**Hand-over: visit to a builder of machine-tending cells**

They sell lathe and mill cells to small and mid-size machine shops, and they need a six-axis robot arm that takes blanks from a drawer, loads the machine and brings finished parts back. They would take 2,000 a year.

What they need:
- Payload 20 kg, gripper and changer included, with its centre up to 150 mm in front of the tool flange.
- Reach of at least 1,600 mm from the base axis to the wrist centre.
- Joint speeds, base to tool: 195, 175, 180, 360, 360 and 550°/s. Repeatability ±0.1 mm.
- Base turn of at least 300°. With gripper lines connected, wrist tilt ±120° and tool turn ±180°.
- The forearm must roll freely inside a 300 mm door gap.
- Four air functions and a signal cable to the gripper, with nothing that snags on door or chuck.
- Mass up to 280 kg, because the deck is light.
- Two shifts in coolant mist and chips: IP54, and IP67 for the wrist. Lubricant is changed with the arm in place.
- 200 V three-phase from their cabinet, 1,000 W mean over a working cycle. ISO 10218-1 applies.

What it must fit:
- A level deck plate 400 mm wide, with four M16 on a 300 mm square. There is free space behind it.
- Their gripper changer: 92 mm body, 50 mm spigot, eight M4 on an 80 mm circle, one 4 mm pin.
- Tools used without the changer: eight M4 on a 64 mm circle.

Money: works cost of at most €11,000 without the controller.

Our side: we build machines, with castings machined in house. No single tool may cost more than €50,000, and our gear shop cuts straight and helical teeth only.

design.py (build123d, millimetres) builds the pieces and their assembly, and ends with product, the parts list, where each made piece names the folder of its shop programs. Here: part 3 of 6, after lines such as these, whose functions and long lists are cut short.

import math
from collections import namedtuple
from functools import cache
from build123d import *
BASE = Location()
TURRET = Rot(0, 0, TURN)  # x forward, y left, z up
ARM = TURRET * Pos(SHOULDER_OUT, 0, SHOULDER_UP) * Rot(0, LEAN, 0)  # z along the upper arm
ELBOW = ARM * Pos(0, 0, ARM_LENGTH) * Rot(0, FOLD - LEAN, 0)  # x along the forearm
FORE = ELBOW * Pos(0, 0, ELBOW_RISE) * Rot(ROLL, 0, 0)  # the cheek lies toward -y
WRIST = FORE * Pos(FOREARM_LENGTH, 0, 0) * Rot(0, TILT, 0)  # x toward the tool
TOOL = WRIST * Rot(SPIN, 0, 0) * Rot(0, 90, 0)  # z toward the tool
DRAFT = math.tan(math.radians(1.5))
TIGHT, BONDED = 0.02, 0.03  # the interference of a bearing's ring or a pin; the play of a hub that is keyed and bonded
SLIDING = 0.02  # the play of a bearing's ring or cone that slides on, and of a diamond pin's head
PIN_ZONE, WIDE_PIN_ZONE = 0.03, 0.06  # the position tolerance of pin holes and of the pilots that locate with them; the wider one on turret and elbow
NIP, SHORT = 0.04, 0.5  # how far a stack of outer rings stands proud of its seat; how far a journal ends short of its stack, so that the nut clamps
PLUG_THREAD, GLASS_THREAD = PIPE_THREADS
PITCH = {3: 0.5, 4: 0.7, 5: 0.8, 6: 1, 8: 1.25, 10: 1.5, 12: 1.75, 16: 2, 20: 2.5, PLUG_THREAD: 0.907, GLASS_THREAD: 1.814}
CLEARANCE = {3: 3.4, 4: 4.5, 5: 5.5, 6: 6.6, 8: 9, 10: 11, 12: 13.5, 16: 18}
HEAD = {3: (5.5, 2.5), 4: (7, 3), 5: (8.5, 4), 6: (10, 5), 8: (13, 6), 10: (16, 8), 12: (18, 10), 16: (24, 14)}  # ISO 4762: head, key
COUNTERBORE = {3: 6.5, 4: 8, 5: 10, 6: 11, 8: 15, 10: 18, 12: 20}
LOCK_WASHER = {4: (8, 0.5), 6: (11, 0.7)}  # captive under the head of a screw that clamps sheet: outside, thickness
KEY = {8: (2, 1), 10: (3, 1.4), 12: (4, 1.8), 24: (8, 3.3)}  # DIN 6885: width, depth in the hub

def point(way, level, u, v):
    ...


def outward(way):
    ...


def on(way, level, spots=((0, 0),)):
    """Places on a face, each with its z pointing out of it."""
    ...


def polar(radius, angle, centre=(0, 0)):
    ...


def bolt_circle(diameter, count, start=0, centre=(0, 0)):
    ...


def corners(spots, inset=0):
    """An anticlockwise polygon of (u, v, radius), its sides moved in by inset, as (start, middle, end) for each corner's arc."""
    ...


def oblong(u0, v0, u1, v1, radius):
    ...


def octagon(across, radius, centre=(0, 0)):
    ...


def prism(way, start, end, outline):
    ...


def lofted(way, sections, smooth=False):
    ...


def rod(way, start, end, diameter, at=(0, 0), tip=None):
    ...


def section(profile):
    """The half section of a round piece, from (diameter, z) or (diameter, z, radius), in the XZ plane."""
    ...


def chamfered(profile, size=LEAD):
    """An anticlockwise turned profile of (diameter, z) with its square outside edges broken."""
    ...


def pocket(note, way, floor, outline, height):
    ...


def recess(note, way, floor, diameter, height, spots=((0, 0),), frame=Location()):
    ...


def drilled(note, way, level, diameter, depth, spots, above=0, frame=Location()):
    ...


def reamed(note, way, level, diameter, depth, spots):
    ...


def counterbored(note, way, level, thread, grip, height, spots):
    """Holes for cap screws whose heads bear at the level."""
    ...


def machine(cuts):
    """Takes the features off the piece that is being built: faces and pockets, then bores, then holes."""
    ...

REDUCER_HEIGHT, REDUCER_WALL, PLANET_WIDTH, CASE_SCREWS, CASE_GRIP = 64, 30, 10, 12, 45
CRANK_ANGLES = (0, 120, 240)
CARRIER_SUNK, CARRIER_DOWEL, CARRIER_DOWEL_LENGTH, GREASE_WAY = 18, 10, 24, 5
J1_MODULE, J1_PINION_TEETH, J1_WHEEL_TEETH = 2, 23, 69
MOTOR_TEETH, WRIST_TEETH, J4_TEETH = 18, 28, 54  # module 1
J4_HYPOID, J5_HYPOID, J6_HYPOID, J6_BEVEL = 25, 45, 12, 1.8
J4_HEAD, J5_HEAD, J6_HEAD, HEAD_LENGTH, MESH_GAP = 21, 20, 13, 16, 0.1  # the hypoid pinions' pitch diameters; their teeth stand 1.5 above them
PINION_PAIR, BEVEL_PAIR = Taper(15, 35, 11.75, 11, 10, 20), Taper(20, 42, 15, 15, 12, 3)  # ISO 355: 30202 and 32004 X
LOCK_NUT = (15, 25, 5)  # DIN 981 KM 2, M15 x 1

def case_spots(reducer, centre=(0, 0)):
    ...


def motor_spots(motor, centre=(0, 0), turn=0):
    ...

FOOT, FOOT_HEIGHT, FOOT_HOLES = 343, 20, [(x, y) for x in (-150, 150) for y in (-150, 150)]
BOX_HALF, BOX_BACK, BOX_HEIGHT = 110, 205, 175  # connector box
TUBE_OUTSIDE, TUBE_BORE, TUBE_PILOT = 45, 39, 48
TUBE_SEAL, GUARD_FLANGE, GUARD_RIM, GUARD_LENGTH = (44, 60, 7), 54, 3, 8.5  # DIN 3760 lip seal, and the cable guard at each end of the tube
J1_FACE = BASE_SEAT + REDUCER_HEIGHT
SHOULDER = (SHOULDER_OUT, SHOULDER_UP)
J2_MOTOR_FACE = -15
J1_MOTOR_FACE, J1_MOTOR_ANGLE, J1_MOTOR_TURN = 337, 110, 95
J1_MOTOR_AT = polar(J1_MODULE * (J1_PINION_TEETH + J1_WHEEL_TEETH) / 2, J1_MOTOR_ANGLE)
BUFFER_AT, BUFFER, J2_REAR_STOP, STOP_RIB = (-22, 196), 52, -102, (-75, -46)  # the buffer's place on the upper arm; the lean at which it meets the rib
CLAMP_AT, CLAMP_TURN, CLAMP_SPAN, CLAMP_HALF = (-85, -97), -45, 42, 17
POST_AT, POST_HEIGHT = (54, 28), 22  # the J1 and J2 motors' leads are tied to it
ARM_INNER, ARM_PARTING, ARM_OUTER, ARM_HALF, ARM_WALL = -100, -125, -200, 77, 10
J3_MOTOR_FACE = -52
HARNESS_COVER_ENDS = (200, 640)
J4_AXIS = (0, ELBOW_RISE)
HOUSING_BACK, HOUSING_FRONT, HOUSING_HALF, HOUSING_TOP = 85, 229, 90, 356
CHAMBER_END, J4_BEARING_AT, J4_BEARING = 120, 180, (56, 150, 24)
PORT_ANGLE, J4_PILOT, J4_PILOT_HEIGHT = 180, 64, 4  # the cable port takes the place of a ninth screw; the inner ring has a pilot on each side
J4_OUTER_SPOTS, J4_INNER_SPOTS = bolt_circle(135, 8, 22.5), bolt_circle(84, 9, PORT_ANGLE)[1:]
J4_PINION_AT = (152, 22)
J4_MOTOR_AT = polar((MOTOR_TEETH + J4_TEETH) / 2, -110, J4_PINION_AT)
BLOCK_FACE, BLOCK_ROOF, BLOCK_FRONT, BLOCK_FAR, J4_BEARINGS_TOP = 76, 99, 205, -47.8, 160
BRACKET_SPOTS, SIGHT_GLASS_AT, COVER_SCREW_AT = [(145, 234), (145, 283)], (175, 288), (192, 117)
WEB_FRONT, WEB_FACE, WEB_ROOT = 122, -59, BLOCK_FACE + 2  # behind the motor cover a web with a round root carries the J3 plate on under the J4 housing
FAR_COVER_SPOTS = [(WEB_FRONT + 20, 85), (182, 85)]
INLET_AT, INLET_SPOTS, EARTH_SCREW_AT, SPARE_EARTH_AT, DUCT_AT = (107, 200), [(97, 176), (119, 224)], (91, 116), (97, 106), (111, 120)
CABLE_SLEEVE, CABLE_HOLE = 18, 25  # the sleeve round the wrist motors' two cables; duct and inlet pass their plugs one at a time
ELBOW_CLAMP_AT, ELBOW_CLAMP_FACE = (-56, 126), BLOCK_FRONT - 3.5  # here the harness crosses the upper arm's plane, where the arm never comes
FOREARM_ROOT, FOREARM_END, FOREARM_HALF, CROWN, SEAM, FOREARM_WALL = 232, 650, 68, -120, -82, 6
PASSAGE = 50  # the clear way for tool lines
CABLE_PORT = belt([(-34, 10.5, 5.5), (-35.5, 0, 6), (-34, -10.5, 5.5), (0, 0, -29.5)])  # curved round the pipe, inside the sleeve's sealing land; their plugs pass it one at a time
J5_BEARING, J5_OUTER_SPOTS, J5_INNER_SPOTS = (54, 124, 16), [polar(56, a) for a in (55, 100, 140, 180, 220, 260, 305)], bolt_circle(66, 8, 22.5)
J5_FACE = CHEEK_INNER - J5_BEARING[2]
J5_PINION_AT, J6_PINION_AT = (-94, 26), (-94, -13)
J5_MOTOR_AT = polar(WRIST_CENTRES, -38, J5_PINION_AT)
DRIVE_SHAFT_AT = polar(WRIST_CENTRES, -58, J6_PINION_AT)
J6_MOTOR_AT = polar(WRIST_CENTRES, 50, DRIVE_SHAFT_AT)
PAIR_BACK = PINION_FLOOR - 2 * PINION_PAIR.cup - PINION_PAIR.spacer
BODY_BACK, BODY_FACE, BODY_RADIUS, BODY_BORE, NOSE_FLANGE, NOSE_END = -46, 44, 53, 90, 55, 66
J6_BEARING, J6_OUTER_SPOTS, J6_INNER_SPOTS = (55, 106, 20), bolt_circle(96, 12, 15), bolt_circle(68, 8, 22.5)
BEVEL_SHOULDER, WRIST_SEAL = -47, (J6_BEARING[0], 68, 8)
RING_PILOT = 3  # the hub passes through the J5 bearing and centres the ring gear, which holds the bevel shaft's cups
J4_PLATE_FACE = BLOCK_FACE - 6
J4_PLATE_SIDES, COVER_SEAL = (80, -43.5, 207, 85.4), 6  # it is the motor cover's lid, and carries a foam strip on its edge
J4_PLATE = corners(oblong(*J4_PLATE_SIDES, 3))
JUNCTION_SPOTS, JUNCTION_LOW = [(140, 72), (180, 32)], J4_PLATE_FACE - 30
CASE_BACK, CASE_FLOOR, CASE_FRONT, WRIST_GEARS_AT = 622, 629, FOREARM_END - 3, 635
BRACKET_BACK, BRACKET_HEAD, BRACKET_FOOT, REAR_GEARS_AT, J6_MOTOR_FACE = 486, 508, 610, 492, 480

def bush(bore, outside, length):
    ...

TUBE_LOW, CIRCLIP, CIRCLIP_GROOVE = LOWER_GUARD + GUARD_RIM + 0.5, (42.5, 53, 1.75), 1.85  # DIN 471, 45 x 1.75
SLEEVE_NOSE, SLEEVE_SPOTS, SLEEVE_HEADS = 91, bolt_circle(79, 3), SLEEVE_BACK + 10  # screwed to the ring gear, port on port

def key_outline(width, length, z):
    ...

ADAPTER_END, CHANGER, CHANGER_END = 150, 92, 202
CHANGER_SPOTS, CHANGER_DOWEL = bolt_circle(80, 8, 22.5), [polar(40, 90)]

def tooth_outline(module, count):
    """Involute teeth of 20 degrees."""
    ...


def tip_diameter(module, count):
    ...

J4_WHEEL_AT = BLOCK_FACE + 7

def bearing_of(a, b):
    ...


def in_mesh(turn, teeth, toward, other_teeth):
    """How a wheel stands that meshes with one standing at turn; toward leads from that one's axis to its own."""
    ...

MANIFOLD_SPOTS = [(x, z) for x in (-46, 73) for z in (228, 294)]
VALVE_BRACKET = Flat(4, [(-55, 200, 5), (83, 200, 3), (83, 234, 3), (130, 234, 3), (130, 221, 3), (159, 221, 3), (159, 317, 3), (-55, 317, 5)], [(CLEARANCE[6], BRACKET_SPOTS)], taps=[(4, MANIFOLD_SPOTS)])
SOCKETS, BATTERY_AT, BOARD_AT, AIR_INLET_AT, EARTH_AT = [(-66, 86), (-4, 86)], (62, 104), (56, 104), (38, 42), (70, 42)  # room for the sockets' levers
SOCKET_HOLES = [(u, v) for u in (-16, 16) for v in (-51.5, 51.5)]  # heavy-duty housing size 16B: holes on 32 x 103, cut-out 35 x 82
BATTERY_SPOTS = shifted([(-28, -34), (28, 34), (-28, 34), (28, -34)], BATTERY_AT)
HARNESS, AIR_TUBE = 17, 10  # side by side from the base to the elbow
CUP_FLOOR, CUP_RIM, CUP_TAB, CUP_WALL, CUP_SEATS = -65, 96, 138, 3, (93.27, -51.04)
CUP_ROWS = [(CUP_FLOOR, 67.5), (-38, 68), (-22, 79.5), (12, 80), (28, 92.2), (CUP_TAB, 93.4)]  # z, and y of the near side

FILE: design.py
USER_SOCKET_AT, AIR_OUTLET_AT = (104, 46), (106, -6)
GLAND_THREAD, HARNESS_HOLE_AT, GLAND_FACES = 40, (180, 0), (-50.32, -46.78)  # a split gland, so that the harness's plugs pass and the cover comes off
LEAD_HOLE, LEAD_HOLE_AT, LEAD_BORES = 32, (98, 43), [((0, -4.5), 10), ((0, 6), 6)]
DUCT_BORES = [((2, 0), CABLE_SLEEVE), ((-9.5, 0), 3)]
SLEEVE_X, EARTH_X = (DUCT_AT[0] + u for (u, _), _ in DUCT_BORES)
CUP_CUTS = [
    *drilled("user socket", "+Y", 94, 24.5, 7, [USER_SOCKET_AT]),
    *drilled("air outlet", "+Y", 81, 13, 6, [AIR_OUTLET_AT]),
    *drilled("cover screw", "+Y", 94, CLEARANCE[6], 6, [COVER_SCREW_AT]),
    *drilled("harness gland", "-Y", -52, GLAND_THREAD + 0.5, 7, [HARNESS_HOLE_AT]),
    *drilled("far cover screws", "-Y", -52, CLEARANCE[6], 7, FAR_COVER_SPOTS),
    *drilled("J3 leads", "-Z", CUP_FLOOR, LEAD_HOLE, 4, [LEAD_HOLE_AT]),
]


def cup(wall):
    rows = [(z + wall * (z == CUP_FLOOR) + (wall > 0) * (z == CUP_TAB), near, (CUP_TAB - z) * DRAFT * 0.4) for z, near in CUP_ROWS]
    return lofted("+Z", [(z, corners(oblong(72 + lean, -51.5 + lean, 215 - lean, near, 6), wall)) for z, near, lean in rows])


def cup_notches():
    """All of the rim but the tab that takes the screw, and the corner that the J3 motor's bay and its web take."""
    plan = [(60, -60, 0), (225, -60, 0), (225, 60, 0), (126, 60, 0), (126, 105, 0), (60, 105, 0)]
    return [lofted("+Z", [(low, corners(spots)), (CUP_TAB + 2, corners(spots, -2.5))]) for low, spots in ((CUP_RIM, plan), (BLOCK_FACE - 0.5, oblong(62, -58, WEB_FRONT + 8, 2, 0)))]


def make_motor_cover():
    with BuildPart() as cover:
        add(cup(0))
        add([cup(CUP_WALL), *cup_notches()], mode=Mode.SUBTRACT)
        machine(CUP_CUTS)
    return cover.part


# ---------------------------------------------------------------- bought: fasteners, bearings, seals
def round_piece(profile):
    with BuildPart() as part:
        revolve(section(profile), Axis.Z)
    return part.part


@cache
def cap_screw(thread, length):
    head, key = HEAD[thread]
    tip = 0.12 * thread
    with BuildPart() as screw:
        revolve(section([(0, -length), (thread - 2 * tip, -length), (thread, tip - length), (thread, 0), (head, 0), (head, 0.9 * thread), (0.9 * head, thread), (0, thread)]), Axis.Z)
        with BuildSketch(Plane.XY.offset(thread)):
            RegularPolygon(key / 2, 6, major_radius=False)
        extrude(amount=-0.55 * thread, mode=Mode.SUBTRACT)
    return screw.part


@cache
def button_screw(thread, length):
    """ISO 7380."""
    head, height, tip = 1.9 * thread, 0.55 * thread, 0.12 * thread
    with BuildPart() as screw:
        revolve(section([(0, -length), (thread - 2 * tip, -length), (thread, tip - length), (thread, 0), (head, 0), (head, 0.6 * height, 1), (0.9 * thread, height), (0, height)]), Axis.Z)
        with BuildSketch(Plane.XY.offset(height)):
            RegularPolygon(thread * 5 / 16, 6, major_radius=False)
        extrude(amount=-0.6 * height, mode=Mode.SUBTRACT)
    return screw.part


@cache
def washer_screw(thread, length, screw=cap_screw):
    """A screw with a captive ribbed locking washer; z = 0 is the washer's underside. It is drawn pressed flat"""
    outside, thickness = LOCK_WASHER[thread]
    with BuildPart() as unit:
        add(screw(thread, length).moved(Pos(0, 0, thickness)))
        add(rod("+Z", 0, thickness, outside))
    return unit.part


def anchor_bolt():
    """Its thread in the cell's deck is left off"""
    return cap_screw(16, FOOT_HEIGHT)


@cache
def thin_nut(thread, flats, height=None):
    with BuildPart() as nut:
        with BuildSketch():
            RegularPolygon(flats / 2, 6, major_radius=False)
            Circle(thread / 2, mode=Mode.SUBTRACT)
        extrude(amount=height or thread / 2)
    return nut.part


@cache
def ring(bore, outside, width):
    return round_piece(bush(bore, outside, width))


@cache
def dowel(diameter, length):
    return round_piece(chamfered([(0, 0), (diameter, 0), (diameter, length), (0, length)], 0.4))


@cache
def diamond_pin(diameter, length):
    """Its lower half is round and is pressed in. The upper half slides in on two lands along y, and is relieved along x, where the other locator lies"""
    land, waist = diameter / 6, 0.36 * diameter
    relief = [(land, diameter / 2, 0), (waist, 0, 0), (land, -diameter / 2, 0), (diameter, -diameter / 2, 0), (diameter, diameter / 2, 0)]
    with BuildPart() as pin:
        add(dowel(diameter + TIGHT, length))
        add(ring(diameter - SLIDING, diameter + 1, length).moved(Pos(0, 0, length / 2)), mode=Mode.SUBTRACT)
        add([prism("+Z", length / 2, length, corners(relief)).moved(Rot(0, 0, angle)) for angle in (0, 180)], mode=Mode.SUBTRACT)
    return pin.part


@cache
def lock_nut():
    bore, outside, height = LOCK_NUT
    with BuildPart() as nut:
        with BuildSketch():
            Circle(outside / 2)
            Circle(bore / 2, mode=Mode.SUBTRACT)
            with PolarLocations(outside / 2, 4):
                Rectangle(4, 4, mode=Mode.SUBTRACT)
        extrude(amount=height)
    return nut.part


def circlip():
    bore, outside, thickness = CIRCLIP
    return fused([ring(bore, outside, thickness)], [prism("+Z", 0, thickness, corners(oblong(0, -2, outside, 2, 0))), *[rod("+Z", 0, thickness, 2.5, (23.5, y)) for y in (-5, 5)]])


@cache
def o_ring(bore, cord):
    with BuildPart() as part:
        Torus((bore + cord) / 2, cord / 2)
    return part.part


def shaft_key(shaft, length):
    """DIN 6885 A, along z, as it sits in a shaft whose keyseat looks along +x."""
    width = KEY[shaft][0]
    with BuildPart() as key:
        add(prism("+X", shaft / 2 - 0.6 * width, shaft / 2 + 0.4 * width, key_outline(width, length, 0)))
    return key.part


def race(split, width, gap):
    """The line between a bearing's rings, with the rolling row in its middle."""
    size = min(width / 4, 3.5)
    return [(split + gap, 0), (split + gap, width / 2 - size), (split + gap + 2 * size, width / 2), (split + gap, width / 2 + size), (split + gap, width)]


@cache
def inner_ring(bore, outside, width):
    return ring(bore, bore + 0.32 * (outside - bore), width)


@cache
def outer_ring(bore, outside, width):
    shield, land = bore + 0.32 * (outside - bore) + 0.1, bore + 0.7 * (outside - bore)
    return round_piece([(shield, 0.3), (land, 0.3), (land, 0), (outside, 0), (outside, width), (land, width), (land, width - 0.3), (shield, width - 0.3)])


def raceway(pair, z):
    """The diameter at which a cup's race lies; z = 0 is the cone's back."""
    return pair.outside - 4.5 - (z - pair.width + pair.cup) / 2


@cache
def taper_cone(pair):
    """With its rollers and cage"""
    mouth = pair.width - pair.cup
    return round_piece([(pair.bore, 0), (pair.bore + 7, 0), (raceway(pair, mouth) - 0.1, mouth), (raceway(pair, pair.cone - 0.5) - 0.1, pair.cone - 0.5), (pair.bore + 6, pair.cone), (pair.bore, pair.cone)])


@cache
def taper_cup(pair):
    mouth = pair.width - pair.cup
    return round_piece([(raceway(pair, mouth), mouth), (pair.outside, mouth), (pair.outside, pair.width), (raceway(pair, pair.width), pair.width)])


def cone_spacer(pair):
    return ring(pair.bore + 0.1, pair.bore + 6, pair.spacer + 2 * (pair.width - pair.cone))


def cup_spacer(pair):
    return ring(pair.outside - 7, pair.outside - 0.1, pair.spacer)


def pair_length(pair):
    return 2 * pair.width + pair.spacer


def back_to_back(frame, pair):
    """The places of a pair's two bearings; the first cone's back lies at the frame."""
    return [frame, frame * Pos(0, 0, pair_length(pair)) * Rot(180, 0, 0)]


def bolted_inner(size, split, thread, spots, cuts=(), pilot=0):
    bore, outside, width = size
    foot, head = ([(bore, -J4_PILOT_HEIGHT), (pilot, -J4_PILOT_HEIGHT), (pilot, 0)], [(pilot, width), (pilot, width + J4_PILOT_HEIGHT), (bore, width + J4_PILOT_HEIGHT)]) if pilot else ([(bore, 0)], [(bore, width)])
    with BuildPart() as part:
        revolve(section([*foot, *race(split, width, 0), *head]), Axis.Z)
        machine([*drilled("screws", "+Z", width, CLEARANCE[thread], width, spots), *cuts])
    return part.part


def j4_inner_ring():
    return bolted_inner(J4_BEARING, 110, 8, J4_INNER_SPOTS, pocket("cable port", "+Z", -J4_PILOT_HEIGHT, CABLE_PORT, J4_BEARING[2] + 2 * J4_PILOT_HEIGHT), J4_PILOT - TIGHT)


def bolted_outer(size, split, thread, spots, sunk=0, pilot=0):
    bore, outside, width = size
    foot = [(split + 0.1, -2.5), (pilot, -2.5), (pilot, 0)] if pilot else [(split + 0.1, 0)]
    with BuildPart() as part:
        revolve(section([*foot, (outside, 0), (outside, width - 1), (outside - 2, width), *race(split, width, 0.1)[:0:-1]]), Axis.Z)
        machine(drilled("screws", "+Z", width, CLEARANCE[thread], width, spots) + (recess("heads", "+Z", width - sunk, HEAD[thread][0] + 0.6, sunk, spots) if sunk else []))
    return part.part


@cache
def lip_seal(bore, outside, width):
    return round_piece([(bore + 2, 0), (outside, 0), (outside, width), (outside - 2.4, width), (outside - 2.4, 1.5), (bore + 4.4, 1.5), (bore + 3, width - 1), (bore, width - 1), (bore, width - 2.5)])


# ---------------------------------------------------------------- bought: servo motors; z = 0 is the flange, the plugs look along +x
PILOT_RING, PILOT_RING_AT, PILOT_GROOVE = (107, 2), -2.5, 2.7  # the O-ring on a large motor's pilot


def motor_levels(motor):
    """Scale, bearing width and outside, end of the stator room, end of the housing."""
    k = motor.frame / 130
    return k, round(15 * k), round(motor.shaft + 30 * k), round(motor.length - 72 * k), motor.length - round(8 * k)

@cache
def motor_housing(motor):
    k, wide, race_seat, wall, end = motor_levels(motor)
    half, reach = motor.frame / 2, motor.circle / 2 + motor.screw + 1.5
    flat_end = reach * math.sqrt(2) - half
    flange = [(su * u, sv * v, 2) for su, sv in ((1, 1), (-1, 1), (-1, -1), (1, -1)) for u, v in ((half, flat_end), (flat_end, half))[::su * sv]]
    with BuildPart() as housing:
        add(prism("+Z", 0, motor.flange, corners(flange)))
        add(prism("+Z", motor.flange, wall, corners(octagon(motor.frame - 2, 3))))
        add(prism("+Z", wall, end, corners(octagon(motor.frame, 3))))
        add(rod("-Z", 0, -motor.spigot, motor.pilot - 0.04))
        if k == 1:  # angled power plug, and the heads of the cap's screws
            plug = on("+X", half - 1, [(0, end - 30)])[0]
            add(round_piece([(0, 0), (38, 0), (38, 5), (28, 5), (28, 16), (34, 16), (34, 32), (30, 33), (30, 62, 12), (0, 62)]).moved(plug))
            add(round_piece([(0, -42), (20, -42), (22, -30), (27, -30), (27, -18), (24, -18), (24, 0), (0, 0)]).moved(Pos(half + 45, 0, end - 30)))
            add([rod("+Z", end, motor.length - 0.5, 7, spot) for spot in bolt_circle(126, 4, 24)])
            revolve(section([(size, z + PILOT_RING_AT - PILOT_GROOVE / 2) for size, z in bush(PILOT_RING[0], motor.pilot + 2, PILOT_GROOVE)]), Axis.Z, mode=Mode.SUBTRACT)
        else:
            add(prism("+X", half - 1, half + 7, corners(oblong(-8, end - 22, 8, end - 4, 2))))
        room = motor.frame * 0.86
        revolve(section([(0, -motor.spigot), (race_seat - 6, -motor.spigot), (race_seat - 6, 0), (race_seat, 0), (race_seat, wide), (room, wide), (room, wall), (race_seat, wall), (race_seat, wall + wide),
                         (room, wall + wide), (room, end), (0, end)]), Axis.Z, mode=Mode.SUBTRACT)
        machine(drilled("screws", "+Z", motor.flange, CLEARANCE[motor.screw], motor.flange, motor_spots(motor)))
    return housing.part


@cache
def motor_stator(motor):
    k, wide, race_seat, wall, end = motor_levels(motor)
    bore, outside, head = motor.frame * 0.5, motor.frame * 0.86, 16 * k
    low, high = wide + 3, wall - 3
    return round_piece([(bore + 6 * k, low, 3 * k), (outside - 10 * k, low, 3 * k), (outside - 10 * k, low + head), (outside, low + head), (outside, high - head), (outside - 10 * k, high - head),
                        (outside - 10 * k, high, 3 * k), (bore + 6 * k, high, 3 * k), (bore + 6 * k, high - head), (bore, high - head), (bore, low + head), (bore + 6 * k, low + head)])


@cache
def motor_rotor(motor):
    k, wide, race_seat, wall, end = motor_levels(motor)
    shaft, magnets, disc, width = motor.shaft, motor.frame * 0.5 - 1.5, wall + wide + 6 * k, KEY[motor.shaft][0]
    with BuildPart() as rotor:
        revolve(section([(0, -motor.shaft_length), (shaft - 1, -motor.shaft_length), (shaft, 0.5 - motor.shaft_length), (shaft, wide + 0.1), (shaft + 5, wide + 0.1), (shaft + 5, wide + 19 * k), (magnets, wide + 19 * k),
                         (magnets, wall - 19 * k), (shaft + 5, wall - 19 * k), (shaft + 5, wall - 0.1), (shaft, wall - 0.1), (shaft, disc), (motor.frame * 0.7, disc), (motor.frame * 0.7, disc + 4 * k),  # brake disc
                         (shaft * 0.6, disc + 4 * k), (shaft * 0.6, motor.length + 4 * k), (motor.cap * 0.55, motor.length + 4 * k), (motor.cap * 0.55, motor.length + 7 * k), (0, motor.length + 7 * k)]), Axis.Z)  # encoder disc
        low, high = (-24, -10.5) if k == 1 else (-20, -13)
        add(prism("+Z", low, high, corners(oblong(0, -width / 2, shaft / 2 + 0.4 * width - 0.1, width / 2, 0))))  # key
        if k == 1:
            add(rod("+Z", -motor.shaft_length, 15 - motor.shaft_length, 6), mode=Mode.SUBTRACT)
    return rotor.part


def motor_seal(motor):
    """The shaft's oil seal, in the pilot"""
    outside, low = motor_levels(motor)[2] - 6, -motor.spigot
    return round_piece([(motor.shaft, low), (motor.shaft + 2, low), (motor.shaft + 3, low / 2), (outside - 2, low / 2), (outside - 2, low), (outside, low), (outside, -0.2), (motor.shaft + 2, -0.2), (motor.shaft, low + 1)])


def motor_bearing(motor):
    k, wide, race_seat, wall, end = motor_levels(motor)
    return ring(motor.shaft + 0.06, race_seat, wide)


@cache
def motor_brake(motor):
    """Armature and coil; z = 0 is the housing's end."""
    k, wide, race_seat, wall, end = motor_levels(motor)
    low, outside = wall + wide + 10 * k + 0.2 - end, motor.frame * 0.86
    return round_piece([(motor.shaft + 4, low), (outside, low), (outside, -2), (outside - 16 * k, -2), (outside - 16 * k, low + 8 * k), (motor.shaft + 24 * k, low + 8 * k), (motor.shaft + 24 * k, -2), (motor.shaft + 4, -2)])


@cache
def encoder_cap(motor):
    k, plate_top = motor.frame / 130, round(8 * motor.frame / 130)
    top = plate_top + motor.cap_height
    with BuildPart() as cap:
        add(lofted("+Z", [(z, corners(octagon(motor.frame + 2 * (k == 1), 4 * k), inset)) for z, inset in ((0, 0), (plate_top - 2 * k, 0), (plate_top, 2 * k))]))
        add(lofted("+Z", [(z, corners(octagon(motor.cap, 8 * k), inset * k)) for z, inset in ((plate_top, 0), (plate_top + 9 * k, 0.5), (plate_top + 10 * k, 3), (top - 4 * k, 4.5), (top, 8))]))
        add(rod("+Z", 0, top - 4 * k, motor.cap * 0.72), mode=Mode.SUBTRACT)
        if k == 1:
            add([rod("+Z", 0, plate_top, 7, spot) for spot in bolt_circle(126, 4, 24)], mode=Mode.SUBTRACT)
            add([rod("+Z", plate_top + 10, top, 11, spot) for spot in bolt_circle(86, 4, 45)], mode=Mode.SUBTRACT)
            add([rod("+Z", plate_top + 3, top, 6, spot) for spot in bolt_circle(88, 4, 24)], mode=Mode.SUBTRACT)
            add(prism("+X", 36, 60, corners(oblong(-17, plate_top + 3, 17, top - 7, 2))), mode=Mode.SUBTRACT)
    return cap.part


@cache
def encoder_board(motor):
    with BuildPart() as board:
        add(rod("+Z", 0, 1.6, motor.cap * 0.72))
        add(prism("+Z", -2, 0, corners(oblong(motor.cap * 0.1, -4, motor.cap * 0.28, 4, 0))))  # read head
    return board.part


@cache
def encoder_plug():
    with BuildPart() as plug:
        add(prism("+X", 36, 52, corners(oblong(-17, 11, 17, 33, 2))))
        add(rod("+X", 52, 72, 15, (0, 22), 12))
    return plug.part


# ---------------------------------------------------------------- bought: cycloidal reducers; z = 0 is the carrier's face
def crank_radius(reducer):
    return reducer.module * (reducer.sun + reducer.planet) / 2


def crank_spots(reducer, turn=0):
    return [polar(crank_radius(reducer), angle + turn) for angle in CRANK_ANGLES]


def reducer_case(reducer):
    lip, bore, low = 2 * crank_radius(reducer) + tip_diameter(reducer.module, reducer.planet) + 3, reducer.carrier + 0.1, -REDUCER_HEIGHT
    with BuildPart() as case:
        revolve(section([(lip, low - 6), (reducer.pilot - 0.06, low - 6), (reducer.pilot - 0.06, low), (reducer.outside, low), (reducer.outside, -3.4), (reducer.outside - 0.8, -3), (bore, -3),
                         (bore, -52), (bore + 5, -55), (bore, -58), (bore, low + 3), (lip, low + 3)]), Axis.Z)
        add([rod("+Z", -49.5, -22.5, 4, spot) for spot in bolt_circle(bore, reducer.pins)])
        machine(counterbored("case screws", "+Z", low + CASE_GRIP, reducer.case_screw, CASE_GRIP, 17, case_spots(reducer)))
    return case.part


def reducer_carrier(reducer):
    """Its dowel and grease holes are placed as the casting's face sees them, so here they are mirrored."""
    size, wall = reducer.carrier, min(reducer.spigot - reducer.bore, 8)
    with BuildPart() as carrier:
        revolve(section([(reducer.bore, -22), (size, -22), (size, 0), (reducer.spigot - 0.06, 0), (reducer.spigot - 0.06, 4), (reducer.spigot - wall, 4), (reducer.spigot - wall, 0), (reducer.bore, 0)]), Axis.Z)
        revolve(section([(reducer.bore, -60), (size, -60), (size, -58), (size + 5, -55), (size, -52), (size, -50), (reducer.bore, -50)]), Axis.Z)
        add([rod("+Z", -50, -22, reducer.crank + 4, spot) for spot in crank_spots(reducer, 60)])
        add([rod("+Z", -60, -6, reducer.crank + 0.08, spot) for spot in crank_spots(reducer)], mode=Mode.SUBTRACT)
        add([rod("+Z", -14.1, -9.9, reducer.crank + 5, spot) for spot in crank_spots(reducer)], mode=Mode.SUBTRACT)
        add([rod("+Z", -20, 0, reducer.carrier_screw, spot) for spot in reducer.carrier_spots], mode=Mode.SUBTRACT)
        add([rod("+Z", -60, 0, GREASE_WAY, (reducer.grease[0], -reducer.grease[1])), *[rod("+Z", -CARRIER_DOWEL_LENGTH / 2 - 1, 0, CARRIER_DOWEL, (u, -v)) for u, v in reducer.dowels]], mode=Mode.SUBTRACT)
    return carrier.part


@cache
def cycloid_disc(reducer):
    """The lobes stand clear of the pins, and the eccentrics are left out"""
    size = reducer.carrier - 5
    with BuildPart() as disc:
        with BuildSketch():
            Circle(size / 2)
            with PolarLocations(size / 2 + 2, reducer.pins - 1):
                Circle(4, mode=Mode.SUBTRACT)
            Circle(reducer.bore / 2, mode=Mode.SUBTRACT)
            with Locations(*crank_spots(reducer)):
                Circle(reducer.crank / 2 + 0.04, mode=Mode.SUBTRACT)
            with Locations(*crank_spots(reducer, 60)):
                Circle(reducer.crank / 2 + 3.5, mode=Mode.SUBTRACT)
        extrude(amount=13.4)
    return disc.part


@cache
def reducer_crank(reducer):
    top = -REDUCER_HEIGHT - 2
    with BuildPart() as crank:
        revolve(section([(0, top), (reducer.crank, top), (reducer.crank, -14), (reducer.crank + 4, -14), (reducer.crank + 4, -10), (reducer.crank, -10), (reducer.crank, -7), (0, -7)]), Axis.Z)
        add(Solid.extrude(Face(tooth_outline(reducer.module, reducer.planet)), (0, 0, PLANET_WIDTH)).moved(Pos(0, 0, top - PLANET_WIDTH)))
    return crank.part


def crank_places(frame, reducer):
    return [frame * Pos(*spot) * Rot(0, 0, in_mesh(0, reducer.sun, angle, reducer.planet)) for spot, angle in zip(crank_spots(reducer), CRANK_ANGLES)]


# ---------------------------------------------------------------- bought: lapped hypoid and bevel pairs, at their mounting distances
# Each member is drawn up to its pitch surface, where the two meet; the tips that reach into the other's gaps are left off, and have room
def keyway(bore, width, depth, low, high):
    return prism("+Z", low, high, corners(oblong(0, -width / 2, bore / 2 + depth, width / 2, 0)))


def splines(width, outside, low, high):
    """ISO 14, 6 x 16 x 20."""
    return [prism("+Z", low, high, corners(oblong(7, -width / 2, outside / 2, width / 2, 0))).moved(Rot(0, 0, 60 * k)) for k in range(6)]


def ring_gear(profile, inner, outer, top, teeth, cuts=(), slots=()):
    gap = math.pi * (inner + outer) / 4 / teeth * 0.9
    groove = prism("+X", -(outer - inner) / 2, (outer - inner) / 2, corners([(-gap * 0.25, top - 2, 0), (gap * 0.25, top - 2, 0), (gap * 0.6, top + 0.1, 0), (-gap * 0.6, top + 0.1, 0)]))
    with BuildPart() as wheel:
        revolve(section(profile), Axis.Z)
        add([*slots, *[groove.moved(Rot(0, 0, 360 * k / teeth) * Pos((inner + outer) / 4, 0, 0) * Rot(0, 0, 30)) for k in range(teeth)]], mode=Mode.SUBTRACT)
        machine(cuts)
    return wheel.part


def hypoid_pinion(profile, key, head, low, high):
    with BuildPart() as pinion:
        revolve(section(profile), Axis.Z)
        add(keyway(*key))
        add(Solid.extrude_linear_with_rotation(Face(Wire.make_ellipse(head / 2, head * 0.38)), (0, 0, 0), (0, 0, high - low), 450).moved(Pos(0, 0, low)))
    return pinion.part


def j4_pinion():
    top, low = J4_BEARINGS_TOP, J4_WHEEL_AT
    return hypoid_pinion([(0, low - 6), (10, low - 6), (10, low + SHORT), (12, low + SHORT), (12, BLOCK_ROOF + SHORT), (17, BLOCK_ROOF + SHORT), (17, top), (22, top), (22, 180), (18, 183), (18, 187), (0, 187)],
                         (12, 4, 1.5, low + 1, BLOCK_ROOF - 2), J4_HEAD, 187, 205)


PAIR_AT = PAIR_BACK - PINION_PAIR.width + PINION_PAIR.cup  # the rear cone's back, on which the lock nut bears
PAIR_THREAD = PAIR_AT - LOCK_NUT[2] - 1


def wrist_pinion(head_at, head):
    low, tail, journal, collar = WRIST_GEARS_AT, FOREARM_END, PINION_PAIR.bore, PAIR_AT + pair_length(PINION_PAIR)
    return hypoid_pinion([(0, low - 5), (8, low - 5), (8, low + SHORT), (10, low + SHORT), (10, tail + SHORT), (12, tail + SHORT), (12, tail + 8), (14, tail + 8), (14, PAIR_THREAD), (journal, PAIR_THREAD),
                          (journal, collar, 0.5), (21, collar), (21, collar + 8), (16, collar + 11, 3), (16, head_at), (0, head_at)], (10, 3, 0.9, low + 1, tail - 2), head, head_at, head_at + HEAD_LENGTH)


def j4_ring_gear():
    top = J4_BEARING_AT - J4_PINION_AT[0] - J4_HEAD / 2 - MESH_GAP
    return ring_gear([(J4_PILOT, 0), (106, 0), (106, 1), (124, 1), (124, top), (100, top), (100, 10), (J4_BEARING[0], 10), (J4_BEARING[0], J4_PILOT_HEIGHT + 0.5), (J4_PILOT, J4_PILOT_HEIGHT + 0.5)], 100, 124, top, 2 * J4_HYPOID,
                     drilled("screws", "+Z", 10, CLEARANCE[8], 10, J4_INNER_SPOTS) + pocket("cable port", "+Z", 0, CABLE_PORT, 10) + drilled("sleeve screws", "+Z", 10, 5, 10, SLEEVE_SPOTS))


def j5_ring_gear():
    top, pilot, cage = J5_FACE - J5_PINION_AT[0] - J5_HEAD / 2 - MESH_GAP, J5_BEARING[0] + TIGHT, BEVEL_PAIR.outside - 4
    return ring_gear([(pilot, 0), (88, 0), (88, 1), (94, 1), (94, top), (77, top), (77, 6), (56, 6), (56, 7), (cage, 7), (cage, RING_PILOT - NIP), (pilot, RING_PILOT - NIP)], 77, 94, top, J5_HYPOID,
                     drilled("screws", "+Z", 6, CLEARANCE[5], 6, J5_INNER_SPOTS))


BEVEL_COLLAR = -BEVEL_SHOULDER - BEVEL_PAIR.width + BEVEL_PAIR.cup
J6_RING_AT, J6_RING_HUB = BEVEL_COLLAR + pair_length(BEVEL_PAIR), 12


def j6_ring_gear():
    top = -J6_PINION_AT[0] - J6_RING_AT - J6_HEAD / 2 - MESH_GAP
    return ring_gear([(16.02, 0), (25, 0), (25, 2.5), (55, 2.5), (55, top), (39, top), (39, 8), (25, 8), (25, J6_RING_HUB), (16.02, J6_RING_HUB)], 39, 55, top, 2 * J6_HYPOID, slots=splines(4.02, 20.1, 0, J6_RING_HUB))


def bevel_grooves(teeth, near, far, depth):
    """Tooth gaps along a cone, from (radius, z) near to far; depth is signed, along z."""
    slot = prism("+Y", -1, 1, corners([(*near, 0), (near[0], near[1] + depth, 0), (far[0], far[1] + depth, 0), (*far, 0)][::-1 if depth > 0 else 1]))
    return [slot.moved(Rot(0, 0, 360 * k / teeth)) for k in range(teeth)]


def bevel_ring():
    with BuildPart() as wheel:
        revolve(section([(J6_BEARING[0], 24), (57, 24), (57, 15.95), (74, 20.7), (79, 26), (79, NOSE_END), (J6_BEARING[0], NOSE_END)]), Axis.Z)
        add(bevel_grooves(36, (28, 15), (39, 21), 3), mode=Mode.SUBTRACT)
        add([rod("-Z", NOSE_END, NOSE_END - 13, 4, spot) for spot in J6_INNER_SPOTS], mode=Mode.SUBTRACT)
    return wheel.part


def bevel_pinion():
    """The inner cone is pressed on against the collar; the outer one slides on, so that the nut can draw it up to the spacer."""
    journal, hub, step = BEVEL_PAIR.bore, J6_RING_AT + J6_RING_HUB, BEVEL_COLLAR + BEVEL_PAIR.cone + 1
    with BuildPart() as pinion:
        revolve(section([(0, 29), (32, 29), (40, 36), (40, 39), (26, 39), (26, BEVEL_COLLAR), (journal, BEVEL_COLLAR), (journal, step), (journal - SLIDING, step + 1), (journal - SLIDING, J6_RING_AT - SHORT),
                         (16, J6_RING_AT - SHORT), (16, hub - SHORT), (LOCK_NUT[0], hub - SHORT), (LOCK_NUT[0], hub + LOCK_NUT[2] + 1), (0, hub + LOCK_NUT[2] + 1)]), Axis.Z)
        add(bevel_grooves(20, (13.5, 28.9), (21, 38.5), -9), mode=Mode.SUBTRACT)
        add(splines(4, 19.4, J6_RING_AT - SHORT, hub - SHORT))
    return pinion.part


# ---------------------------------------------------------------- bought: fittings, plugs, manifold, changer
def block(x0, y0, z0, x1, y1, z1, radius=1):
    return prism("+Y", y0, y1, corners(oblong(x0, z0, x1, z1, radius)))


def fused(solids, holes=()):
    with BuildPart() as part:
        for solid in solids:
            add(solid)
        if holes:
            add(list(holes), mode=Mode.SUBTRACT)
    return part.part


def stop_buffer():
    return round_piece([(12.5, 0), (BUFFER, 0), (BUFFER, 30, 3), (38, 30), (38, 27), (20, 27), (20, 14), (12.5, 14)])


def pipe_plug():
    """DIN 906, R1/8; its taper is left out"""
    return fused([rod("-Z", 0, -8, PLUG_THREAD)], [prism("-Z", 0, -4, corners([(*spot, 0) for spot in bolt_circle(5.8, 6)]))])


def sight_glass():
    return round_piece([(14, -9), (GLASS_THREAD, -9), (GLASS_THREAD, 0), (32, 0), (32, 2, 1), (23, 2), (23, 0.5), (14, 0.5)])


def sight_window():
    return round_piece([(0, 0.5), (23, 0.5), (23, 3, 1), (0, 3)])


def panel_fitting(hole, grip, outside, height, bore):
    return round_piece([(bore, -grip - 3), (hole, -grip - 3), (hole, 0), (outside, 0), (outside, height * 0.4), (outside - 6, height * 0.4), (outside - 8, height, 2), (bore, height)])


def lead_grommet():
    """Slit to its bores; its bead springs out behind the wall."""
    hole, wall = LEAD_HOLE, CUP_WALL + 0.3
    body = round_piece([(0, -wall - 2.5), (hole - 1, -wall - 2.5), (hole + 1.6, -wall - 0.5), (hole + 0.4, -wall), (hole + 0.4, 0), (hole + 6, 0), (hole + 4, 2.5, 1), (0, 2.5)])
    return fused([body], [rod("+Z", -wall - 3, 3, size, at) for at, size in LEAD_BORES])


def duct_grommet():
    return fused([round_piece([(0, -8), (CABLE_HOLE + 0.4, -8), (CABLE_HOLE + 0.4, 0), (CABLE_HOLE + 4, 0), (CABLE_HOLE + 3, 2, 0.8), (0, 2)])], [rod("+Z", -8, 2, size, at) for at, size in DUCT_BORES])


GLAND_BORES, GLAND_RISE, GLAND_MOUTH = [(-7, HARNESS), (11, AIR_TUBE)], 28, 40  # the hood leaves the harness room for a wide bend


def harness_gland():
    """Its two halves are drawn as one"""
    return fused([round_piece([(0, -9), (GLAND_THREAD, -9), (GLAND_THREAD, 0), (50, 0), (50, 4), (0, 4)]), prism("+Y", -20, GLAND_MOUTH, corners(oblong(-20, 2, 20, GLAND_RISE + 12, 6)))],
                 [rod("+Z", -9, GLAND_RISE + 9, GLAND_THREAD - 6), prism("+Y", 0, GLAND_MOUTH - 6, corners(oblong(-17.5, 5, 17.5, GLAND_RISE + 9.5, 4))),
                  *[rod("+Y", 0, GLAND_MOUTH, size, (x, GLAND_RISE)) for x, size in GLAND_BORES]])


def cover_seal():
    """The cover squeezes it from 6 to 4.3."""
    low, high = J4_PLATE_FACE + 0.25, BLOCK_FACE - 0.75
    return fused([prism("+Z", low, high, corners(oblong(*[side + sign * COVER_SEAL for side, sign in zip(J4_PLATE_SIDES, (-1, -1, 1, 1))], 5)))], [prism("+Z", low, high, J4_PLATE)])


def tie_post():
    return fused([prism("+Z", 0, POST_HEIGHT, corners(oblong(-8, -8, 8, 8, 2)))],
                 [rod("+Z", 0, 3, CLEARANCE[6]), rod("+Z", 3, POST_HEIGHT, COUNTERBORE[6]), prism("+X", -8, 8, corners(oblong(-3, POST_HEIGHT - 6, 3, POST_HEIGHT - 3, 0)))])


def cable_guard():
    """A bell mouth that keeps the cables off the tube's edges"""
    low, throat = GUARD_RIM - GUARD_LENGTH, TUBE_BORE - 0.4
    return round_piece([(throat, low, 3), (TUBE_PILOT + 0.06, low), (TUBE_PILOT + 0.06, 0), (GUARD_FLANGE, 0), (GUARD_FLANGE, GUARD_RIM), (throat, GUARD_RIM, 4)])


def inlet_grommet():
    return round_piece([(CABLE_SLEEVE, -12), (CABLE_HOLE + 0.4, -12), (CABLE_HOLE + 0.4, 0), (CABLE_HOLE + 5, 0), (CABLE_HOLE + 1, 6, 2), (CABLE_SLEEVE, 6)])


def air_elbow():
    with BuildPart() as fitting:
        add(round_piece([(0, -11), (12, -11), (12, 0), (22, 0), (22, 28, 3), (0, 28)]))
        add(rod("+X", 0, 30, 16, (0, 18)))
        add([rod("+X", 0, 30, 10, (0, 18)), rod("+Z", -11, 22, 8)], mode=Mode.SUBTRACT)
    return fitting.part


@cache
def heavy_socket():
    return fused([prism("+Z", 0, 4, corners(oblong(-21.5, -56.5, 21.5, 56.5, 4))), prism("+Z", -12, 0, corners(oblong(-17, -40.5, 17, 40.5, 3))), prism("+Z", 4, 27, corners(oblong(-21.5, -46.5, 21.5, 46.5, 6))),
                  *[prism("+X", -28, 28, corners(oblong(v - 8, 13, v + 8, 25, 4))) for v in (-32, 32)]],  # the locking levers' pivots
                 [prism("+Z", 12, 27, corners(oblong(-17.5, -42, 17.5, 42, 3))), *[rod("+Z", 0, 4, CLEARANCE[4], spot) for spot in SOCKET_HOLES]])


def battery_box():
    spots = [(u - BATTERY_AT[0], v - BATTERY_AT[1]) for u, v in BATTERY_SPOTS]
    return fused([prism("+Z", 0, 4, corners(oblong(-34, -40, 34, 40, 4))), prism("+Z", 4, 58, corners(oblong(-31, -29, 31, 29, 5)))],
                 [*[rod("+Z", 0, 4, CLEARANCE[4], spot) for spot in spots], *[rod("+Z", 4, 55, 26.4, spot) for spot in bolt_circle(38.5, 4, 45)]])


def junction():
    (x0, y1), (x1, y0) = JUNCTION_SPOTS
    return fused([prism("+Z", JUNCTION_LOW, J4_PLATE_FACE, corners(oblong(x0 - 8, y0 - 8, x1 + 8, y1 + 8, 3)))],
                 [rod("+Z", JUNCTION_LOW, end, diameter, spot) for spot in JUNCTION_SPOTS for diameter, end in ((CLEARANCE[4], J4_PLATE_FACE), (7.6, J4_PLATE_FACE - 20))])


CLAMP_BORES, CLAMP_SUNK = [(-6, HARNESS), (9.5, AIR_TUBE)], 6


def clamp_half():
    """z = 0 is the split; the bores are half a millimetre tight."""
    return fused([prism("+Z", 0, CLAMP_HALF, corners(oblong(-29, -15, 29, 15, 4)))],
                 [*[rod("+Z", low, CLAMP_HALF, size, spot) for spot in bolt_circle(CLAMP_SPAN, 2) for size, low in ((CLEARANCE[6], 0), (COUNTERBORE[6], CLAMP_HALF - CLAMP_SUNK))],
                  *[rod("+Y", -15, 15, size - 0.5, (x, 0)) for x, size in CLAMP_BORES]])


MANIFOLD_FOOT = HOUSING_HALF + VALVE_BRACKET.thickness
VALVE_TOP, VALVE_XS, PORT_YS = MANIFOLD_FOOT + 32, [-27 + 10.5 * k for k in range(4)], (MANIFOLD_FOOT + 12, MANIFOLD_FOOT + 24)
SUPPLY_AT, GLAND_AT, PINS_AT = (18, MANIFOLD_FOOT + 20), (48, VALVE_TOP + 14), (-55, 0)


VALVE_PORTS, VALVE_SPOTS = [(x, y) for x in VALVE_XS for y in PORT_YS], [(x, z) for x in (*VALVE_XS, 19) for z in (222, 266)]
PLUG_AT = (MANIFOLD_FOOT + 19, 266)


def manifold_base():
    y = MANIFOLD_FOOT
    ports = [*[(5, 206, spot) for spot in VALVE_PORTS], (12, 206, SUPPLY_AT), (16, 205, GLAND_AT)]
    return fused([block(-54, y, 206, 78, y + 10, 318, 2), block(-40, y, 206, 67, VALVE_TOP, 320, 2), block(28, VALVE_TOP, 205, 66, VALVE_TOP + 22, 318, 3), rod("+Z", 205, 243, 29, GLAND_AT, 19)],
                 [*[rod("+Y", y, y + 10, CLEARANCE[4], spot) for spot in MANIFOLD_SPOTS], block(37, VALVE_TOP + 21, 254, 60, VALVE_TOP + 23, 298), rod("+X", -40, -32, 12, PLUG_AT),
                  *[rod("+Y", VALVE_TOP + 19, VALVE_TOP + 23, 6, (x, 244)) for x in (33, 62)], *[rod("+Y", VALVE_TOP - 8, VALVE_TOP, 3, spot) for spot in VALVE_SPOTS],
                  *[rod("+Z", mouth, mouth + max(thread, 8), thread, spot) for thread, mouth, spot in ports]])


def valve_screws(x, y):
    return [rod("+Y", y + low, y + high, diameter, (x, z)) for _, z in VALVE_SPOTS[:2] for diameter, low, high in ((CLEARANCE[3], 0, 15), (6, 15, 18))]


@cache
def solenoid_valve():
    return fused([block(-5, 0, 205, 5, 18, 320)], [*[rod("+Y", 15, 18, 4, (0, z)) for z in (293, 309)], block(-6, 16.5, 278, 6, 19, 279.5, 0), *valve_screws(0, 0)])


def supply_block():
    return fused([block(10, VALVE_TOP, 205, 27.5, VALVE_TOP + 18, 319)],
                 [*[block(14, VALVE_TOP + 16, z0, 24, VALVE_TOP + 19, z1) for z0, z1 in ((231, 258), (273, 308))], *valve_screws(VALVE_SPOTS[-1][0], VALVE_TOP)])


@cache
def push_fitting(tube, length, thread):
    return round_piece([(thread / 2, -5), (thread, -5), (thread, 0), (tube + 5, 0), (tube + 5, length - 3), (tube + 2, length - 3), (tube + 2, length - 1), (tube + 4, length - 1), (tube + 4, length),
                        (tube, length), (tube, 2), (thread / 2, 2)])


def manifold_gland():
    return round_piece([(11, -14), (16, -14), (16, 0), (26, 0), (26, 6), (21, 6), (21, 9), (24, 9), (24, 24, 4), (11, 24)])


def manifold_plug():
    return fused([block(-74, MANIFOLD_FOOT + 10.5, 252, -40, MANIFOLD_FOOT + 27, 280, 3), rod("+X", -40, -33, 12, PLUG_AT)])


LOCK_SPOTS, CONTACT_SPOTS = bolt_circle(49, 4, 45), [(y, CHANGER_END - 22) for y in (-7, 7)]


def changer_body():
    with BuildPart() as body:
        revolve(section([(30, ADAPTER_END - 3), (PASSAGE - 0.04, ADAPTER_END - 3), (PASSAGE - 0.04, ADAPTER_END), (CHANGER, ADAPTER_END), (CHANGER, CHANGER_END - 1), (CHANGER - 2, CHANGER_END), (0, CHANGER_END),
                         (0, CHANGER_END - 10), (30, CHANGER_END - 10)]), Axis.Z)
        add(prism("+Z", CHANGER_END - 30, CHANGER_END, corners(oblong(-60, -30, -42, 30, 0))), mode=Mode.SUBTRACT)
        add([rod("+Z", CHANGER_END - 3, CHANGER_END, 58.04), *[rod("+Z", CHANGER_END - 10, CHANGER_END, 3, spot) for spot in LOCK_SPOTS], *[rod("+X", -42, -32, 4, spot) for spot in CONTACT_SPOTS]], mode=Mode.SUBTRACT)
        machine(drilled("screws", "+Z", ADAPTER_END + 16, CLEARANCE[4], 16, CHANGER_SPOTS) + recess("heads", "+Z", ADAPTER_END + 16, 7.6, 40, CHANGER_SPOTS) + reamed("dowel", "-Z", ADAPTER_END, 4, 6, CHANGER_DOWEL))
    return body.part


def changer_lock():
    return fused([round_piece([(0, -3), (58, -3), (58, 3), (35, 3), (35, 7), (28, 8), (28, 16, 2), (21, 16), (21, 12), (12, 12), (12, 14, 1), (0, 14)])],
                 [*[rod("+Z", 0, 3, 6, spot) for spot in LOCK_SPOTS + bolt_circle(49, 2, 12)], *[rod("+Z", -3, 0, CLEARANCE[3], spot) for spot in LOCK_SPOTS]])


def contact_insert(top):
    """The block closes behind the square head of its stem, so that it can't turn, and warmth and damp can't loosen it"""
    return fused([round_piece([(0, -9), (10, -9), (10, -6), (24, -6), (24, top), (0, top)]), prism("+Z", -11, -9, corners(oblong(-7, -7, 7, 7, 1)))])


def contact_block():
    """Its back slopes, so that it passes the wrist housing with J5 at 140 degrees."""
    low = CHANGER_END - 30
    slope = Solid.revolve(section([(104, low), (150, low), (150, low + 27.5)]), 360, Axis.Z)
    return fused([prism("+Z", low, CHANGER_END, corners([(-42, -24, 1), (-42, 24, 1), (-61, 24, 1), (-69, 16, 1), (-69, -16, 1), (-61, -24, 1)]))],
                 [slope, contact_insert(0).moved(Pos(*PINS_AT, CHANGER_END)), *[rod("-X", -42 - start, -69, diameter, spot) for spot in CONTACT_SPOTS for diameter, start in ((CLEARANCE[4], 0), (7.6, 8))]])


def contact_pins():
    return fused([contact_insert(-0.5), *[rod("+Z", -0.5, 4, 2.6, spot) for spot in [(0, 0), *bolt_circle(10, 6), *bolt_circle(19, 12, 15)]]])


# ---------------------------------------------------------------- places of the drives
FLIP = Rot(180, 0, 0)
J1_GEARBOX = TURRET * Pos(0, 0, J1_FACE)
J2_DRIVE, J3_DRIVE = TURRET * on("+Y", J2_MOTOR_FACE, [SHOULDER])[0], ELBOW * on("+Y", J3_MOTOR_FACE)[0]
J2_GEARBOX, J3_GEARBOX = J2_DRIVE * Pos(0, 0, -REDUCER_WALL), J3_DRIVE * Pos(0, 0, -REDUCER_WALL)
J1_DRIVE = TURRET * Pos(*J1_MOTOR_AT, J1_MOTOR_FACE)
J1_ROTOR = J1_DRIVE * Rot(0, 0, in_mesh(0, J1_WHEEL_TEETH, J1_MOTOR_ANGLE, J1_PINION_TEETH))
J4_DRIVE, J4_SHAFT = ELBOW * Pos(*J4_MOTOR_AT, J4_PLATE_FACE), ELBOW * Pos(*J4_PINION_AT, 0)
J4_ROTOR = J4_DRIVE * Rot(0, 0, in_mesh(0, J4_TEETH, bearing_of(J4_PINION_AT, J4_MOTOR_AT), MOTOR_TEETH))
J5_SHAFT, J6_SHAFT = (FORE * place for place in on("+X", 0, [J5_PINION_AT, J6_PINION_AT]))
J5_DRIVE, J6_DRIVE = FORE * on("+X", CASE_BACK, [J5_MOTOR_AT])[0], FORE * on("+X", J6_MOTOR_FACE, [J6_MOTOR_AT])[0]
J5_ROTOR = J5_DRIVE * Rot(0, 0, in_mesh(0, WRIST_TEETH, bearing_of(J5_PINION_AT, J5_MOTOR_AT), MOTOR_TEETH))
LAY_TURN = in_mesh(0, WRIST_TEETH, bearing_of(J6_PINION_AT, DRIVE_SHAFT_AT), MOTOR_TEETH)
LAY_SHAFT = FORE * on("+X", 0, [DRIVE_SHAFT_AT])[0] * Rot(0, 0, LAY_TURN)
J6_ROTOR = J6_DRIVE * Rot(0, 0, in_mesh(LAY_TURN, WRIST_TEETH, bearing_of(DRIVE_SHAFT_AT, J6_MOTOR_AT), MOTOR_TEETH))
J1_MOTOR, J2_MOTOR, J3_MOTOR = J1_DRIVE * Rot(0, 0, J1_MOTOR_TURN), J2_DRIVE * Rot(0, 0, 90), J3_DRIVE * Rot(0, 0, 90)
J4_MOTOR, J5_MOTOR, J6_MOTOR = (drive * Rot(0, 0, 90) * FLIP for drive in (J4_DRIVE, J5_DRIVE, J6_DRIVE))
J4_TUBE, J4_RIM = FORE * on("+X", 0)[0], ELBOW * on("+X", 0, [J4_AXIS])[0]
J5_HUB = WRIST * on("-Y", 0)[0]
J6_RIM = WRIST * on("+X", 0)[0]
CLAMP = TURRET * Pos(*CLAMP_AT, J1_MOTOR_FACE + CLAMP_HALF) * Rot(0, 0, CLAMP_TURN)
ELBOW_CLAMP = ELBOW * on("+X", ELBOW_CLAMP_FACE + CLAMP_HALF, [ELBOW_CLAMP_AT])[0] * Rot(0, 0, 90)
GLAND = ELBOW * on("-Y", GLAND_FACES[0], [HARNESS_HOLE_AT])[0] * Rot(0, 0, -45)
POST = TURRET * Pos(*POST_AT, J1_MOTOR_FACE) * Rot(0, 0, -50)  # the leads run along its y
J5_SLEEVE, J6_SLEEVE = (shaft * Pos(0, 0, FOREARM_END - NIP) for shaft in (J5_SHAFT, J6_SHAFT))

J5_PAIR, J6_PAIR, BEVEL_BEARINGS = J5_SHAFT * Pos(0, 0, PAIR_AT), J6_SHAFT * Pos(0, 0, PAIR_AT), J5_HUB * Pos(0, 0, BEVEL_COLLAR)


def up(z):
    return Pos(0, 0, z)


def places(frame, way, level, spots=((0, 0),)):
    return [frame * place for place in on(way, level, spots)]


def facing(frame, way, level, spot, other):
    """A place on a face, with its x pointing at another spot."""
    return frame * Location(Plane(point(way, level, *spot), x_dir=point(way, 0, other[0] - spot[0], other[1] - spot[1]), z_dir=outward(way)))


# ---------------------------------------------------------------- words of the product
YELLOW = "#e3bd16 paint"


def copies(name, first, last):
    return [f"{name}-{k}" for k in range(first, last + 1)]


def spot(frame, *at):
    return [round(v, 4) for v in (frame * Pos(*at)).position]


def toward(frame, way, length=1):
    return [round(v, 6) for v in (frame * Pos(outward(way) * length)).position - frame.position]


def put(names, frame, way, travel):
    return {"put": names, "from": toward(frame, way), "travel": travel}


def held_in_place(cuts, zone=PIN_ZONE):
    """Pin holes and the pilots that go with them are bored on a machining centre to a close position, so that both locators of a joint go in."""
    locators = [cut for cut in cuts if cut.kind == "ream" or cut.kind == "seat" and cut.note.endswith(("carrier pilot", "bracket pilot"))]
    return {"features": [{"at": list(point(cut.way, cut.level, *at) - outward(cut.way) * cut.depth / 2), "d": cut.size, "position": zone} for cut in locators for at in cut.spots]}


def tapped_holes(thread, spots, mouth, floor, way="+Z", pitch=None):
    return [{"male": False, "d": thread, "pitch": pitch or PITCH[thread], "from": list(point(way, mouth, u, v)), "to": list(point(way, floor, u, v))} for u, v in spots]


def washer_screw_thread(thread, length):
    return [{"male": True, "d": thread, "pitch": PITCH[thread], "from": [0, 0, 0], "to": [0, 0, LOCK_WASHER[thread][1] - length]}]


def hinge(name, carrier, body, frame, way="+Z", at=(0, 0, 0), limits=None, posed=0):
    """limits are counted from the axis's own zero, at which it stands by posed."""
    return {"name": name, "type": "hinge", "on": carrier, "moves": body, "at": spot(frame, *at), "axis": toward(frame, way), **({"range": [limit - posed for limit in limits]} if limits else {})}


def spindle(body, carrier, frame, z=0):
    return hinge(body, carrier, body, frame, at=(0, 0, z))


def geared(follower, driver, ratio, follower_copy, driver_copy, unit=False):
    return {"follows": follower, "drive": driver, "ratio": ratio, "between": [follower_copy, driver_copy], **({"unit": True} if unit else {})}


def cycloidal(axis, reducer, sense, sun, sun_copy):
    """The first crank turns with the axis, the sun with that crank, and the other two with the sun."""
    return [geared(f"{axis} crank 1", axis, sense * reducer.pins, f"{axis} crank-1", f"{axis} reducer {'case' if sense > 0 else 'carrier'}-1", True),
            geared(sun, f"{axis} crank 1", -reducer.planet / reducer.sun, sun_copy, f"{axis} crank-1"),
            *[geared(f"{axis} crank {k}", sun, -reducer.sun / reducer.planet, f"{axis} crank-{k}", sun_copy) for k in (2, 3)]]


FRAMES = {"base": BASE, "turret": TURRET, "upper arm": ARM, "elbow": ELBOW, "forearm": FORE, "wrist": WRIST, "flange": TOOL}


def cable(diameter, finish, *runs):
    """runs: a body's name, then points in its frame; or (name, frame), then points in that frame."""
    through = []
    for run in runs:
        if isinstance(run, str) or isinstance(run[0], str):
            body, frame = (run, FRAMES[run]) if isinstance(run, str) else run
        else:
            through.append((body, Vector(spot(frame, *run))))
    steps = [(b[1] - a[1]).normalized() for a, b in zip(through, through[1:])]
    ways = [steps[0], *[(a + b).normalized() for a, b in zip(steps, steps[1:])], steps[-1]]
    return {"d": diameter, "finish": finish, "through": [[body, [round(v, 1) for v in at], [round(v, 3) for v in way]] for (body, at), way in zip(through, ways)]}


def power_plug(motor):
    """Where the lead leaves a large motor's power plug, and a point below it."""
    z = motor_levels(motor)[4] - 72
    return (motor.frame / 2 + 45, 0, z), (motor.frame / 2 + 45, 0, z - 25)


def encoder_lead(motor):
    z = motor_levels(motor)[4] + 22
    return (72, 0, z), (92, 4, z - 2)


def from_socket(socket, z, x, rise):
    """Out of a controller socket, and under the cable clamp plate at its tie."""
    return "base", (SOCKETS[socket][0], BOX_BACK - 7, z), (x, TIE_Y, rise)


def up_the_tube(x, y):
    """A line's place in the J1 tube, through which it runs straight."""
    return (x, y, TUBE_LOW - 4), (x, y, TUBE_LOW + 8), "turret", (-x, -y, 290), (-x, -y, 312), (-x, -y, 325)


GLAND_LOOPS = [[(218, -11, 118), (223, 10, 97), (230, 8, 67), (235, -15, 49), (230, -55, 50), (216, -73, 42)],
               [(219, 2, 135), (221, 30, 101), (221, 10, 48), (233, -16, 35), (234, -57, 37), (225, -73, 29)]]  # harness and air tube, close along the motor cover, from the elbow's clamp to the gland


def up_the_arm(bore, x, out):
    """From the turret's clamp, in a loop over J2, under the harness cover, in a loop over J3, and through the elbow's clamp to the gland; out is how far it runs outside the harness."""
    clamp_x, size = CLAMP_BORES[bore]
    low, high = HARNESS_COVER_ENDS
    return (("turret", CLAMP), (clamp_x, 28, 3), (clamp_x, 15, 0), (clamp_x, -15, 0), (clamp_x, -33, -3), (clamp_x + 9, -64, -3), "turret", (out - 123, out - 232, 379), (10 + out / 3, out - 262, 415 - out / 3), (110 + out, out / 3 - 256, 470 - out / 2),
            "upper arm", (x, -232, 70), *[(x, ARM_OUTER - size / 2, z) for z in (low - 10, low + 10, high - 10, high + 10)],
            "elbow", (75 + out / 3, -222, out - 22), (5 + out, -252, 15 + out / 2), (out - 5, -268, 85), (60 + out / 2, -276 + out, 130), (150, -272 + out, 126 + out), (205, -236 + out, 121 + out),
            ("elbow", ELBOW_CLAMP), *[(clamp_x, y, 0) for y in (110, 15, -15)], "elbow", *GLAND_LOOPS[bore],
            ("elbow", GLAND), *[(GLAND_BORES[bore][0], y, z) for y, z in ((34, GLAND_RISE), (18, 23.5), (6, 13), (0, -3))], "elbow")
